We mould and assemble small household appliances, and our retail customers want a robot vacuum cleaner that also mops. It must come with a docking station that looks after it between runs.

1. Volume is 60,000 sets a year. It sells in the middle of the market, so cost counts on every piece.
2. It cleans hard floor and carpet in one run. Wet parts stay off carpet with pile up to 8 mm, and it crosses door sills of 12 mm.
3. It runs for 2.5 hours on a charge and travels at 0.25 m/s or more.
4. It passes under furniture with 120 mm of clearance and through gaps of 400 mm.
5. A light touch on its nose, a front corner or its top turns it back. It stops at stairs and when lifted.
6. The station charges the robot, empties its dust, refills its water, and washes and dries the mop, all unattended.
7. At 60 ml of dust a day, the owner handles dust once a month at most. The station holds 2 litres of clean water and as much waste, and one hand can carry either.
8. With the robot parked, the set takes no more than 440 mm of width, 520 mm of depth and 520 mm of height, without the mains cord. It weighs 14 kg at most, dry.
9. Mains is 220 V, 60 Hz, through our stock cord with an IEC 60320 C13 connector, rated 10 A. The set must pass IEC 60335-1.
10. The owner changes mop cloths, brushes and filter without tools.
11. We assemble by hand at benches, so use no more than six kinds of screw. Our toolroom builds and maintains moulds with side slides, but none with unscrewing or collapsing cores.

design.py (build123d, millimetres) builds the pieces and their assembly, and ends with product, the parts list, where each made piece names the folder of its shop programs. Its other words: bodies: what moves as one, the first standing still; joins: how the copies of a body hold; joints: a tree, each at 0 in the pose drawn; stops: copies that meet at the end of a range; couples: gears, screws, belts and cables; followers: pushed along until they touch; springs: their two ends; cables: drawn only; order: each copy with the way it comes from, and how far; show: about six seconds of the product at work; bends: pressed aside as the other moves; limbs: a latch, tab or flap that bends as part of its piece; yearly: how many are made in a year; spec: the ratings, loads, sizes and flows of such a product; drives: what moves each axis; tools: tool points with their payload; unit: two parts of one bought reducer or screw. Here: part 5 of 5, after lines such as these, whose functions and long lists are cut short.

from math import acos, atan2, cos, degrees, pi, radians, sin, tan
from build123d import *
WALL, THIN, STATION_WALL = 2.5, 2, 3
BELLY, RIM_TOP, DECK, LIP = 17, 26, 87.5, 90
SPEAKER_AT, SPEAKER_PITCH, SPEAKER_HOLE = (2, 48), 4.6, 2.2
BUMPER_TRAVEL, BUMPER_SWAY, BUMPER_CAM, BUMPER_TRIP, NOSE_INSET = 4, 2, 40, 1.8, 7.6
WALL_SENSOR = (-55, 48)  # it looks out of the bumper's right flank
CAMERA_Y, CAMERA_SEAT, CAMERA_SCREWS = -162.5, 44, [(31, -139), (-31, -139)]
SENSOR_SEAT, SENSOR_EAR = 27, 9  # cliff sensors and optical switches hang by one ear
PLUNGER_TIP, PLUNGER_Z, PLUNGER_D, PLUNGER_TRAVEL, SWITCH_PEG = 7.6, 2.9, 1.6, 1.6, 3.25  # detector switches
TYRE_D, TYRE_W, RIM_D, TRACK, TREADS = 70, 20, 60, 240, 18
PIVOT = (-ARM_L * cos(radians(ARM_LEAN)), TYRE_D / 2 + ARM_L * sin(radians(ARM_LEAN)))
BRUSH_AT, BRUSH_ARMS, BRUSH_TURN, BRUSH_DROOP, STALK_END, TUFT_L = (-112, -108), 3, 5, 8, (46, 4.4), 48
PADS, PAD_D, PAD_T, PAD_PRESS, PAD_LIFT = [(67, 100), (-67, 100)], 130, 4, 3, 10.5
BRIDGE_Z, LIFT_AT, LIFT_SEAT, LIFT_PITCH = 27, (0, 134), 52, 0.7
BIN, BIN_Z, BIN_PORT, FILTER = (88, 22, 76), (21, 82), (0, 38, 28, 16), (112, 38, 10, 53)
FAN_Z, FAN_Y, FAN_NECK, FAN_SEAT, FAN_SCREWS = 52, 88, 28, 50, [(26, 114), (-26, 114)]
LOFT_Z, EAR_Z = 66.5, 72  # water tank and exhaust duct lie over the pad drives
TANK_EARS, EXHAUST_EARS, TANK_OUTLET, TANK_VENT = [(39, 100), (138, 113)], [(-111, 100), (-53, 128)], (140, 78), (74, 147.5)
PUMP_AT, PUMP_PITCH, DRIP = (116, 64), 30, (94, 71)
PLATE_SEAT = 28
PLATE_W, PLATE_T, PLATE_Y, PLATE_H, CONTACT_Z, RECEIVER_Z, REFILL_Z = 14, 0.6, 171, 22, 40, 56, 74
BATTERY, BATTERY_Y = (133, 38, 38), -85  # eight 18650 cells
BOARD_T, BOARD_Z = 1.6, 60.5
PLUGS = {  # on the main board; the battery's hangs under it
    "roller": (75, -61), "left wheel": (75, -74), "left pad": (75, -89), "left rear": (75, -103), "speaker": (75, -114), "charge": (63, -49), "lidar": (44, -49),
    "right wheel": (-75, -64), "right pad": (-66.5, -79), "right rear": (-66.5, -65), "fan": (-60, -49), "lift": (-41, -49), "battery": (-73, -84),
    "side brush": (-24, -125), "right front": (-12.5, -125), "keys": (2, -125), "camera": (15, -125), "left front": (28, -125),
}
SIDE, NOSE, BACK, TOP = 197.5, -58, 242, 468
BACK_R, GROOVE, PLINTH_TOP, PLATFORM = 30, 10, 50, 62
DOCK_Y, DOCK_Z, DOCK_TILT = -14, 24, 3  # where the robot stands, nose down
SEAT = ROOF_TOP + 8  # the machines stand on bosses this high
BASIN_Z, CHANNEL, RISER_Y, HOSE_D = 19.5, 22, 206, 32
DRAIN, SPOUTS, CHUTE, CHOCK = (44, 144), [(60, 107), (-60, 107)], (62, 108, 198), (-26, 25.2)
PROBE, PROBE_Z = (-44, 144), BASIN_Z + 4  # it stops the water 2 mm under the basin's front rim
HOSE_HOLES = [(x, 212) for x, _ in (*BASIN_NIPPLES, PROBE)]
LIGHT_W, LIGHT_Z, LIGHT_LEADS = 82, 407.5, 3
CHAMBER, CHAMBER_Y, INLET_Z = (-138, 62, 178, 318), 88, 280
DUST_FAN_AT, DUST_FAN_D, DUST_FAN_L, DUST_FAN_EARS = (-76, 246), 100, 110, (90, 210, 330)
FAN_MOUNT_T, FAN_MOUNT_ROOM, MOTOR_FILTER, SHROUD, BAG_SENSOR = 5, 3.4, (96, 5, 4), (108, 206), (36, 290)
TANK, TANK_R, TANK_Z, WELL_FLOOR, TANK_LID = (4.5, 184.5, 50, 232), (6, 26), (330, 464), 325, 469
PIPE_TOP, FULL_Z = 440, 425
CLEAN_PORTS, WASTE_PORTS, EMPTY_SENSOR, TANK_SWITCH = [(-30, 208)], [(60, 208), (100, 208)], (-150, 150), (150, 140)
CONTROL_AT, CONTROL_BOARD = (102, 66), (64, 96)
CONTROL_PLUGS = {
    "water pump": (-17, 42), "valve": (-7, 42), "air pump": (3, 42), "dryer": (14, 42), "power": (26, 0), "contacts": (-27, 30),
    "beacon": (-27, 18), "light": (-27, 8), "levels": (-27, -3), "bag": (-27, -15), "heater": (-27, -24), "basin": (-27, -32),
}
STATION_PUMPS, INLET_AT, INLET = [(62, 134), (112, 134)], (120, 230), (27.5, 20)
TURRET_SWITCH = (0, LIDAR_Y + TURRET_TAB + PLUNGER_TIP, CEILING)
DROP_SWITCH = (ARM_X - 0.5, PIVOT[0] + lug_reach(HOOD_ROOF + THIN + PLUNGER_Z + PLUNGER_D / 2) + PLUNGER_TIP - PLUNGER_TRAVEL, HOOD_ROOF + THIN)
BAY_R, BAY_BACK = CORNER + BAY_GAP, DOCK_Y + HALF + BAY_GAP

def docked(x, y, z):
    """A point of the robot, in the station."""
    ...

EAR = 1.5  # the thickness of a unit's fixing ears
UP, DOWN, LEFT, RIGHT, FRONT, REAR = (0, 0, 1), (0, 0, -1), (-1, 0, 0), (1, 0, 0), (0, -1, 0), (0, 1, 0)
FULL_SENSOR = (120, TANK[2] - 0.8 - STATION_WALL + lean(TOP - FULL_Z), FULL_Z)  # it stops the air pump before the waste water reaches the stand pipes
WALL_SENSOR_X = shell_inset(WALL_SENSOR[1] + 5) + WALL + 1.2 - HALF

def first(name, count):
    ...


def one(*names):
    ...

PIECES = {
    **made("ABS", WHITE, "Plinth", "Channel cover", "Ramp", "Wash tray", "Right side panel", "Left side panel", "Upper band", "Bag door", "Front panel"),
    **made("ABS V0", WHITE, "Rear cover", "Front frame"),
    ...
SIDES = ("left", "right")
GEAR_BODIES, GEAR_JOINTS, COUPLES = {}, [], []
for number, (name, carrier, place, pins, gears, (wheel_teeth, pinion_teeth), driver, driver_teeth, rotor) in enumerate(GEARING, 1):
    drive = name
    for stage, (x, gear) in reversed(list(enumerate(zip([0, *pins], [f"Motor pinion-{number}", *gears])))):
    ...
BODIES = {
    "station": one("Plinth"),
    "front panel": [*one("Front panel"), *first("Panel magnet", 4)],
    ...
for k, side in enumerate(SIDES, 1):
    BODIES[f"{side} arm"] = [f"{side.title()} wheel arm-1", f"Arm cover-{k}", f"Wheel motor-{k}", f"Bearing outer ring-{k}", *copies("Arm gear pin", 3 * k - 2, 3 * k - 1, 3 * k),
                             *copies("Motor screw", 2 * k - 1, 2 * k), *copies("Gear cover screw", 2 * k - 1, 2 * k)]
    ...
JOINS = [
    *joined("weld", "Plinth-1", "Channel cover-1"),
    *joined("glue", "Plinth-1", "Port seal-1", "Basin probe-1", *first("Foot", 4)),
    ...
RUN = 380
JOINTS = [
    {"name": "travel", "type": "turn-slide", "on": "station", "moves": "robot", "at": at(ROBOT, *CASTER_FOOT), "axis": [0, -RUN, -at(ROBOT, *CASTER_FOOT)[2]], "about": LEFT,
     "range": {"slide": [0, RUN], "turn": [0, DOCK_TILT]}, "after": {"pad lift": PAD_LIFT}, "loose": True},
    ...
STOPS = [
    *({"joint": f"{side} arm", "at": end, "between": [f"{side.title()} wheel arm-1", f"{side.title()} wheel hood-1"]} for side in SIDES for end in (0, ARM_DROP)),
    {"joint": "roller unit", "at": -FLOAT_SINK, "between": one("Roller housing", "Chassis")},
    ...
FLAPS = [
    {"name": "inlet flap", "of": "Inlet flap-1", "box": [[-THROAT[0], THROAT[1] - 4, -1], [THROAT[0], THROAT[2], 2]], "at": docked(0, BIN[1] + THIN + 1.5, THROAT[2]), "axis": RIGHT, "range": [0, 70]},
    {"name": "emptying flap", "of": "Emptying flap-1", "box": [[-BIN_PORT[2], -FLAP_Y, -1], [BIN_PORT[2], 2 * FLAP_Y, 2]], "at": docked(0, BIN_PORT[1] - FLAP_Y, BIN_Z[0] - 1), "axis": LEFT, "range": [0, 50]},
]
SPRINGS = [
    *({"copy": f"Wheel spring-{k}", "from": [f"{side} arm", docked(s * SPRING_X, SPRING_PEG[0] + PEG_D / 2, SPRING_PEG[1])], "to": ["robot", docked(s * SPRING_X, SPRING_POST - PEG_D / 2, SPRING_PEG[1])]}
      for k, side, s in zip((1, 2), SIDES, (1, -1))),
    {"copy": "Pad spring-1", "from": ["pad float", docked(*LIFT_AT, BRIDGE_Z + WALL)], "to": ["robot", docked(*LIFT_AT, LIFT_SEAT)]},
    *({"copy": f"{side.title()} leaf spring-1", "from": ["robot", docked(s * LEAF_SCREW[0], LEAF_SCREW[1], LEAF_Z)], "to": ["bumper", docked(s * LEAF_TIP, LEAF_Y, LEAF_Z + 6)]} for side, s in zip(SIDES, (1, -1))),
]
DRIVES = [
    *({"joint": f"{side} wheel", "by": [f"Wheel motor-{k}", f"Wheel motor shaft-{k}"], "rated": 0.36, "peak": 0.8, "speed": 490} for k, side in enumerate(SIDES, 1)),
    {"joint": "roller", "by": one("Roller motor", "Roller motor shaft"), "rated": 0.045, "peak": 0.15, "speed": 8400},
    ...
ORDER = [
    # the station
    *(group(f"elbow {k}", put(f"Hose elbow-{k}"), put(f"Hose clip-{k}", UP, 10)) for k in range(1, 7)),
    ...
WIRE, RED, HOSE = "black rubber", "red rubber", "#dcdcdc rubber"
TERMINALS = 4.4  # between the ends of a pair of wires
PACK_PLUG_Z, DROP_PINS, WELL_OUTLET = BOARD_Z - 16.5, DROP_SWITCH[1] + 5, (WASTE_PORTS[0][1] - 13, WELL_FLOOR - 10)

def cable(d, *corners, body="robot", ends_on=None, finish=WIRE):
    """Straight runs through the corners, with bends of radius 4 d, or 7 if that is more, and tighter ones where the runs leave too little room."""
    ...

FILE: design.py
def twin(d, apart, *corners, **words):
    """A red and a black wire side by side; apart leads from the black one's pin to the red one's. Signal wires run with them."""
    points = [Vector(c) for c in corners]
    runs = [(b - a).normalized() for a, b in zip(points, points[1:])]
    side, offsets = apart.normalized() * (d / 2 + 0.05), []
    for before, after in zip(runs[:1] + runs, runs + runs[-1:]):
        mitre = (before + after).normalized()
        offsets.append(side - before * side.dot(mitre) / before.dot(mitre))
        side -= mitre * 2 * side.dot(mitre)
    offsets[0], offsets[-1] = apart / 2, offsets[-1].normalized() * TERMINALS / 2
    return [wire for hand, colour in ((1, RED), (-1, WIRE)) for wire in cable(d, *(tuple(p + o * hand) for p, o in zip(points, offsets)), finish=colour, **words)]


def from_plug(x, y, board_z, row, pins, d, level, *corners, **words):
    """Up to a level, and on. pins: where the red and the black wire, or a single one, stand along the plug's row."""
    x, y, _ = Vector(x, y) + Vector(row) * sum(pins) / len(pins)
    path = [(x, y, board_z + BOARD_T + 6), (x, y, level), *corners]
    return twin(d, Vector(row) * (pins[0] - pins[1]), *path, **words) if len(pins) > 1 else cable(d, *path, **words)


def lead(plug, *way, **words):
    x, y = PLUGS[plug]
    return from_plug(x, y, BOARD_Z, REAR if abs(x) > 65 else RIGHT, *way, **words)


def station_lead(plug, *way, **words):
    x, y = CONTROL_PLUGS[plug]
    return from_plug(CONTROL_AT[0] + x, CONTROL_AT[1] + y, SEAT, REAR if abs(x) > 20 else RIGHT, *way, body="station", **words)


def hose(d, *corners, body="station"):
    """A silicone hose. It is pushed over a barb at each end and clipped there, and drawn only up to it."""
    return cable(d, *corners, body=body, finish=HOSE)


# Robot. Every lead ends in a keyed plug on the main board. The deck's leads are long enough to be plugged with the deck held 80 mm up.
#   The battery's lead is plugged from its pocket, with the pack held out, and then folds into the bay beside the pack.
#   14.4 V, 10 A fuse, from the battery: a reversing DRV8870 bridge (3.6 A, current limited) for each of left wheel, right wheel, roller, side brush, left pad, right pad and lift;
#     the fan (4.2 A) has its own driver, with PWM and tacho lines. 20 V, 2 A come in from the charging plates through a diode and a step-down stage with a shunt.
#   5 V, 2 A, from a step-down converter that battery or dock feeds, so that the dock revives a flat pack. A key or the dock switches it on, and the controller holds it on.
#     It feeds dosing pump (MOSFET) and the speaker's amplifier, and through a load switch lidar and camera.
#   3.3 V, 0.5 A, from a regulator: controller, gyroscope, encoders (with their motors' leads), wheel drop switches (with the wheels' leads), lift home switch (with the lift's),
#     turret switch (with the lidar's), front cliff sensors, bumper switches and wall sensor (left and right front), rear cliff sensors and docking receiver (left and right rear).
#   3.3 V, 2 A, from a second converter that the controller switches: the navigation computer with its radio.
#   3.3 V standby, from a micropower regulator: the key board. Switched off, the robot draws about 0.3 mA.
#   There is no stop button: a key, a cliff, a hanging wheel or a stall puts all bridges to sleep. The encoders report a stall of wheels, pads and lift;
#     the controller reads the shunts of roller and side brush, and each of these two has a resettable fuse as well.
# Station. 220 V from the inlet go to the fused power box, whose relays switch the dust fan (3.6 A) and the water heater (3.6 A), never both.
#   These three cables have three cores: fan and heater each have their own earth from the box's bar. The cores are drawn as one sheath
#   20 V, 5 A, from the power box to the control board: a MOSFET each for contacts, dryer, valve and the two pumps.
#   5 V, from a converter: controller, beacon, light bar, level sensors and tank switch (levels), bag sensor, basin probe and the heater's thermistor.
#   The contacts carry only a 2 mA probe until the robot's resistor answers it; a shunt then watches their current. The robot sends its requests by infrared.
#   Water runs only with the robot in, the waste tank in and not full, and the basin's probe dry; the heater only while water runs to the spouts, up to 55 degrees; the fan only with a bag.
CABLES = [
    *(cable(1.8, (x, y + pin, PACK_PLUG_Z), (x, y + pin, 21), (x, y + pin - 11.4, 21), (x, y + pin - 11.4, 50), (-BATTERY[0] / 2, y + pin - 11.4, 50), finish=colour) for x, y in [PLUGS["battery"]] for pin, colour in ((-3.96, RED), (3.96, WIRE))),
    *(lead(f"{side} wheel", (-s, s), 1.3, 77, (s * 90, PIVOT[0] + 1 + s, 77), (s * 90, PIVOT[0], PIVOT[1] + 12.9), ends_on=f"{side} arm") for side, s in zip(SIDES, (1, -1))),
    *(lead(f"{side} wheel", (-5 * s, 5 * s), 0.8, 80.5, (s * 112, DROP_PINS + 12, 80.5), (s * (DROP_SWITCH[0] - 2.5), DROP_PINS + 12, 78), (s * (DROP_SWITCH[0] - 2.5), DROP_PINS, 78)) for side, s in zip(SIDES, (1, -1))),
    lead("roller", (-1.25, 1.25), 1.3, 77, (60, -38, 77), (30, -24, 70), (28, -14, 58), (41.2, -14, 58), ends_on="roller unit"),
    lead("side brush", (-1, 1), 1, 76, (-44, -122, 79), (-58.4, -126.7, 79)),
    lead("left pad", (-2, 0), 1.3, 76, (102.5, -70, 76), (102.5, 44, 63), (142, 54, 61), (148, 84, 52), (144, 100, 42), (129.5, 100, 42), ends_on="pad float"),
    lead("right pad", (2, 0), 1.3, 76, (-102, -72, 76), (-102, -40, 66), (-102, 44, 58), (-140, 70, 56), (-146, 86, 50), (-144, 100, 42), (-129.5, 100, 42), ends_on="pad float"),
    lead("fan", (-3.75, -1.25), 1.6, 76.5, (-93, -30, 76), (-93, 46, 63), (-138, 82, 63), (-134, 120, 63), (-74, 148, 63), (-44, 136, 62), (-10.5, 129, 57), (-10.5, FAN_Y + 32, 57)),
    lead("lift", (-3, -5), 1.2, 79, (-96.5, -20, 72), (-96.5, 45, 60), (-142, 82, 59), (-136, 124, 59), (-74, 152, 59), (-28, 142, 64), (-6, 134, 70)),
    lead("lift", (-1, 1), 0.8, 80, (-99.5, -20, 70), (-99.5, 45, 55), (-152, 84, 55), (-138, 126, 55), (-84, 152, 50), (-66, 153, 30), (-60, 153, 28)),
    lead("right rear", (4, 2), 0.9, 78, (-102, -44, 74), (-102, 44, 50), (-130, 60, 42), (-146, 64, 40), (-146, 64, SENSOR_SEAT + EAR)),
    lead("right rear", (4, 2), 0.9, 80, (-102.5, -40, 78), (-102.5, 44, 63), (-150, 80, 63), (-140, 126, 63), (-74, 156, 63), (-28, 155, 62), (-8, 166, RECEIVER_Z)),
    lead("left rear", (0, -2), 0.9, 76, (102.5, -100, 76), (102.5, -40, 60), (102.5, 44, 56), (134, 52, 54), (146, 64, 44), (146, 64, SENSOR_SEAT + EAR)),
    lead("left rear", (4, 2), 0.9, 78, (100, -100, 78), (100, -40, 58), (100, 42, 52), (100, 60, 42), (106, 60, 42)),
    lead("speaker", (-1, 1), 0.9, 79, (104, -108, 79), (104, -12, 79), (162, -4, 79), (162, 2, 62), (162, *SPEAKER_AT), (166.8, *SPEAKER_AT)),
    *(lead("charge", [pin], 1.8, 78, (102.5, -50, 77), (102.5, 20, 68 + k), (104, 46, 59 + k), (148, 60, 58), (155, 90, 58 + k), (138, 128, 58 + k), (72, 158, 52 + k), (40, 151, 48), *last, (x, 164, PLATE_SEAT + 3), finish=colour)
      for x, k, pin, colour, last in ((20, 0, -1.25, RED, [(20, 164, 44)]), (-20, 2, 1.25, WIRE, [(22, 163, 46), (-20, 164, 44)]))),
    lead("lidar", (-4, -2), 1.1, 77, (52, -30, 77), (20, -4, 74), (20, 12, 74), (-22, 12, 74), (-22, -8, 72), (-1, -12, 72), (-1, -29.1, 72)),
    lead("lidar", (4, -2), 0.8, 80, (56, -28, 80), (30, -2, 80), (30, 14, 80), (2.5, 14, 79.6), (2.5, TURRET_SWITCH[1] + 5, 79.6)),
    lead("camera", (3, 1), 1.3, 77, (16, -142, 77), (16, -142, 60), (16, CAMERA_Y + 11, 60)),
    lead("keys", (-4, -2), 0.8, 74, (14, -114, 74), (62, -114, 75), (62, -102, 77), (2, -107, 80), (2, -117, 81.6)),
    lead("left front", (4, 2), 0.9, 75, (58, -126, 75), (64, -148, 60), (64, -148, SENSOR_SEAT + EAR)),
    lead("left front", (4, 2), 0.8, 77, (62, -126, 77), (81, -141, 62), (81, -141, SENSOR_SEAT + 6.5)),
    lead("left front", (4, 2), 0.9, 79, (100, -122, 79), (124, -91, 60), (124, -91, SENSOR_SEAT + EAR)),
    lead("right front", (5, 3), 0.9, 75, (-40, -148, 74), (-64, -151, 60), (-64, -150, SENSOR_SEAT + EAR)),
    lead("right front", (5, 3), 0.8, 77, (-40, -151, 76), (-90, -148, 60), (-92, -146, 32), (-85, -140, 31)),
    lead("right front", (5, 3), 0.9, 80, (-44, -110, 81), (-108, -98, 76), (-125.5, -87, 62), (-125.5, -87, SENSOR_SEAT + EAR)),
    lead("right front", (5, 3), 0.9, 78, (-44, -108, 78), (-130, -100, 76), (-158, -88, 56), (WALL_SENSOR_X + 3, -72, WALL_SENSOR[1]), (WALL_SENSOR_X + 3, WALL_SENSOR[0] - 6, WALL_SENSOR[1]), ends_on="bumper"),
    hose(4, (*TANK_OUTLET, LOFT_Z - 6), (*TANK_OUTLET, 38), (PUMP_AT[0] + 10, PUMP_AT[1] + 5, 38), body="robot"),
    hose(4, (*TANK_VENT, LOFT_Z - 6), (*TANK_VENT, BELLY), body="robot"),
    hose(3, (106, DRIP[1], 41), (*DRIP, 41), (*DRIP, BELLY), body="robot"),
    hose(3, (108, 73, 33), (98, 81, 30), (-80, 81, 30), (-DRIP[0], DRIP[1], 30), (-DRIP[0], DRIP[1], BELLY), body="robot"),
    cable(5, (INLET_AT[0], BACK - 24, INLET_AT[1]), (INLET_AT[0], 176, INLET_AT[1]), (140, 176, INLET_AT[1]), body="station"),
    cable(4, (140, 170, 240), (72, 170, 240), (72, 229, 246), (DUST_FAN_AT[0], 229, 246), (DUST_FAN_AT[0], 204.4, 246), body="station"),
    cable(4, (140, 156, 210), (40, 156, 210), (-20, 122, 174), (-55, 122, 174), body="station"),
    station_lead("power", (3.75, 1.25), 1.6, 180, (140, CONTROL_AT[1], 180)),
    station_lead("water pump", (1, -1), 1.1, 200, (67, 123.1, 200)),
    station_lead("air pump", (1, -1), 1.1, 200, (108, 122.6, 200)),
    station_lead("valve", (1, -1), 1.1, 176, (87, 122, 176), (87, 152, 176), (20, 156, 154), (-100, 165, 154), (-130, 184, 166), (-144, 184, 166)),
    station_lead("dryer", (1.25, -1.25), 1.3, 176, (133, 116, 176), (133, 184, 176), (115, 184, 176)),
    *(station_lead("contacts", [pin], 1.8, 168 + k, (38, 104, 168 + k), (2 * x, 168, 168 + k), (2 * x, 186, 160), (2 * x, 186, 98), (x, 184, 96), (x, 182.5, 103), finish=colour) for x, k, pin, colour in ((20, 0, 1.25, RED), (-20, 2, -1.25, WIRE))),
    station_lead("beacon", (3, 1), 0.9, 166, (34, 96, 166), (37, 170, 164), (37, 186, 158), (37, 186, 89), (8, 176, 89)),
    *(station_lead("light", [pin], 0.9, 200 + pin, (72, 24 + pin, 230), (72, 24 + pin, 380), (x, 10 + pin, LIGHT_Z), (x, NOSE + GROOVE, LIGHT_Z), finish=colour) for x, pin, colour in ((-LIGHT_LEADS, 1, RED), (LIGHT_LEADS, -1, WIRE))),
    station_lead("levels", (4, 2), 0.9, 270, (120, 30, 300), (120, 30, FULL_Z), (120, FULL_SENSOR[1] - 4, FULL_Z)),
    station_lead("levels", (4, 2), 0.9, 280, (75, 116, 312), (-150, 116, 314), (-150, 143, WELL_FLOOR - 2)),
    station_lead("levels", (4, 2), 0.9, 275, (TANK_SWITCH[0], 110, 312), (TANK_SWITCH[0], TANK_SWITCH[1] - 5, WELL_FLOOR - 2)),
    station_lead("bag", (2, 0), 0.9, 240, (70, 94, BAG_SENSOR[1]), (BAG_SENSOR[0] + 8, 94, BAG_SENSOR[1])),
    station_lead("heater", (1, -1), 0.9, 168, (-20, 100, 168), (-40, 111, 170), (-55, 111, 170)),
    station_lead("basin", (1, -1), 0.9, 163, (20, 100, 163), (-30, 160, 150), (*HOSE_HOLES[3], 152), (*HOSE_HOLES[3], 6), (*PROBE, 6), (*PROBE, BASIN_Z - STATION_WALL - 4)),
    hose(6, (CLEAN_PORTS[0][0], *WELL_OUTLET), (CLEAN_PORTS[0][0], 170, WELL_OUTLET[1]), (56, 134, WELL_OUTLET[1]), (56, 134, SEAT + 70)),
    hose(6, (68, 134, SEAT + 70), (68, 134, 246), (22, 134, 246), (22, 168, 190), (-25, 168, 172), (-65, 168, 172), (-65, 141, 172)),
    hose(6, (-155, 141, 172), (-155, 149, 172), (-155, 165, 162), (-155, 173, 162)),
    hose(5, (-149, 192, SEAT + 30), (-149, 192, 198), (-118, 192, 198), (-88, 188, 174), (0, BAY_BACK + 8.6, 174), (0, BAY_BACK + 8.6, 121)),
    hose(6, (-161, 188, SEAT + 30), (-161, 188, 212), (-136, 220, 212), (-108, 220, 178), (*HOSE_HOLES[2], 178), (*HOSE_HOLES[2], 6.5), (SPOUTS[1][0], SPOUTS[1][1] + 13, 6.5)),
    hose(6, (-161, 196, SEAT + 30), (-161, 196, 204), (-140, 230, 204), (-112, 230, 178), (24, 230, 178), (*HOSE_HOLES[1], 178), (*HOSE_HOLES[1], 6.5), (SPOUTS[0][0], SPOUTS[0][1] + 13, 6.5)),
    hose(6, (DRAIN[0], DRAIN[1] + 13, 6.5), (*HOSE_HOLES[0], 6.5), (*HOSE_HOLES[0], 240), (WASTE_PORTS[0][0], 172, 280), (WASTE_PORTS[0][0], 172, WELL_OUTLET[1]), (WASTE_PORTS[0][0], *WELL_OUTLET)),
    hose(6, (WASTE_PORTS[1][0], *WELL_OUTLET), (106, 134, WELL_OUTLET[1]), (106, 134, SEAT + 70)),
]


def working(turns, run=0):
    """The brushes, pads and lidar after so many turns of the pads, with the wheels rolled on by run."""
    rolled = degrees(2 * run / TYRE_D)
    return {"left wheel": rolled, "right wheel": -rolled, "left pad": 360 * turns, "right pad": -360 * turns, "side brush": -480 * turns, "roller": 1440 * turns, "lidar": 720 * turns, "fan": 3600 * turns}


product = {
    "name": "Robot vacuum and mop with wash station",
    "yearly": 60000,
    "pieces": PIECES,
    "bodies": BODIES,
    "joins": JOINS,
    "joints": JOINTS,
    "stops": STOPS,
    "couples": [*COUPLES, {"follows": "lift spindle", "drive": "pad lift", "ratio": -360 / LIFT_PITCH, "between": one("Lift spindle", "Lift nut"), "unit": True}],
    "followers": [{"joint": f"{name} plunger", "between": [f"Switch plunger-{k}", cam], "toward": -1} for k, (name, cam) in enumerate(zip((*SIDES, "turret"), one("Left wheel arm", "Right wheel arm", "Turret")), 1)],
    "bends": [["Bellows-1", "Roller housing-1"], ["Bellows-1", "Dust bin-1"], *([tuft, other] for tuft in first("Bristle tuft", BRUSH_ARMS) for other in ("Ramp-1", "Tyre-2", "Wheel-2"))],
    "limbs": FLAPS,
    "springs": SPRINGS,
    "drives": DRIVES,
    "cables": [each for run in CABLES for each in run],
    "tools": [{"on": "Dust bin-1", "at": docked(0, 50, 50), "payload_kg": 0.2}],
    "order": ORDER,
    "show": [
        {"move": {**working(1), "dust fan": 3600}, "seconds": 1, "steady": True},
        {"move": {"pad lift": PAD_LIFT}, "seconds": 0.6},
        {"move": {"travel.slide": 60, **working(1.15, 60)}, "seconds": 0.3, "steady": True},
        {"move": {"travel.slide": 200, "left arm": 13, "right arm": 13, **working(1.5, 200)}, "seconds": 0.7, "steady": True},
        {"move": {"travel.slide": RUN, "left arm": 7, "right arm": 7, **working(2, RUN)}, "seconds": 1, "steady": True},
        {"move": {"travel.turn": DOCK_TILT, "left arm": 0, "right arm": 0, "pad lift": 0}, "seconds": 0.6},
        {"move": {"pad lift": -PAD_PRESS, "pad float": PAD_PRESS, "bumper": BUMPER_TRAVEL, "turret": PLUNGER_TRAVEL, **working(4, RUN)}, "seconds": 1.6, "steady": True},
        {"move": {"bumper": 0, "turret": 0}, "seconds": 0.3},
    ],
    # The mass is an estimate: robot 4 kg, station 8 kg.
    "spec": {"size": [2 * SIDE, None, 470], "grams": 12000, "volts": 14.4, "run_hours": 2.5, "hot": {"Water heater-1": 105, "Dryer-1": 55},
             "flows": [{"of": "air", "in": docked(*BIN_PORT[:2], BELLY), "out": [0, CHAMBER_Y - 20, INLET_Z], "bore": 12}]},
}
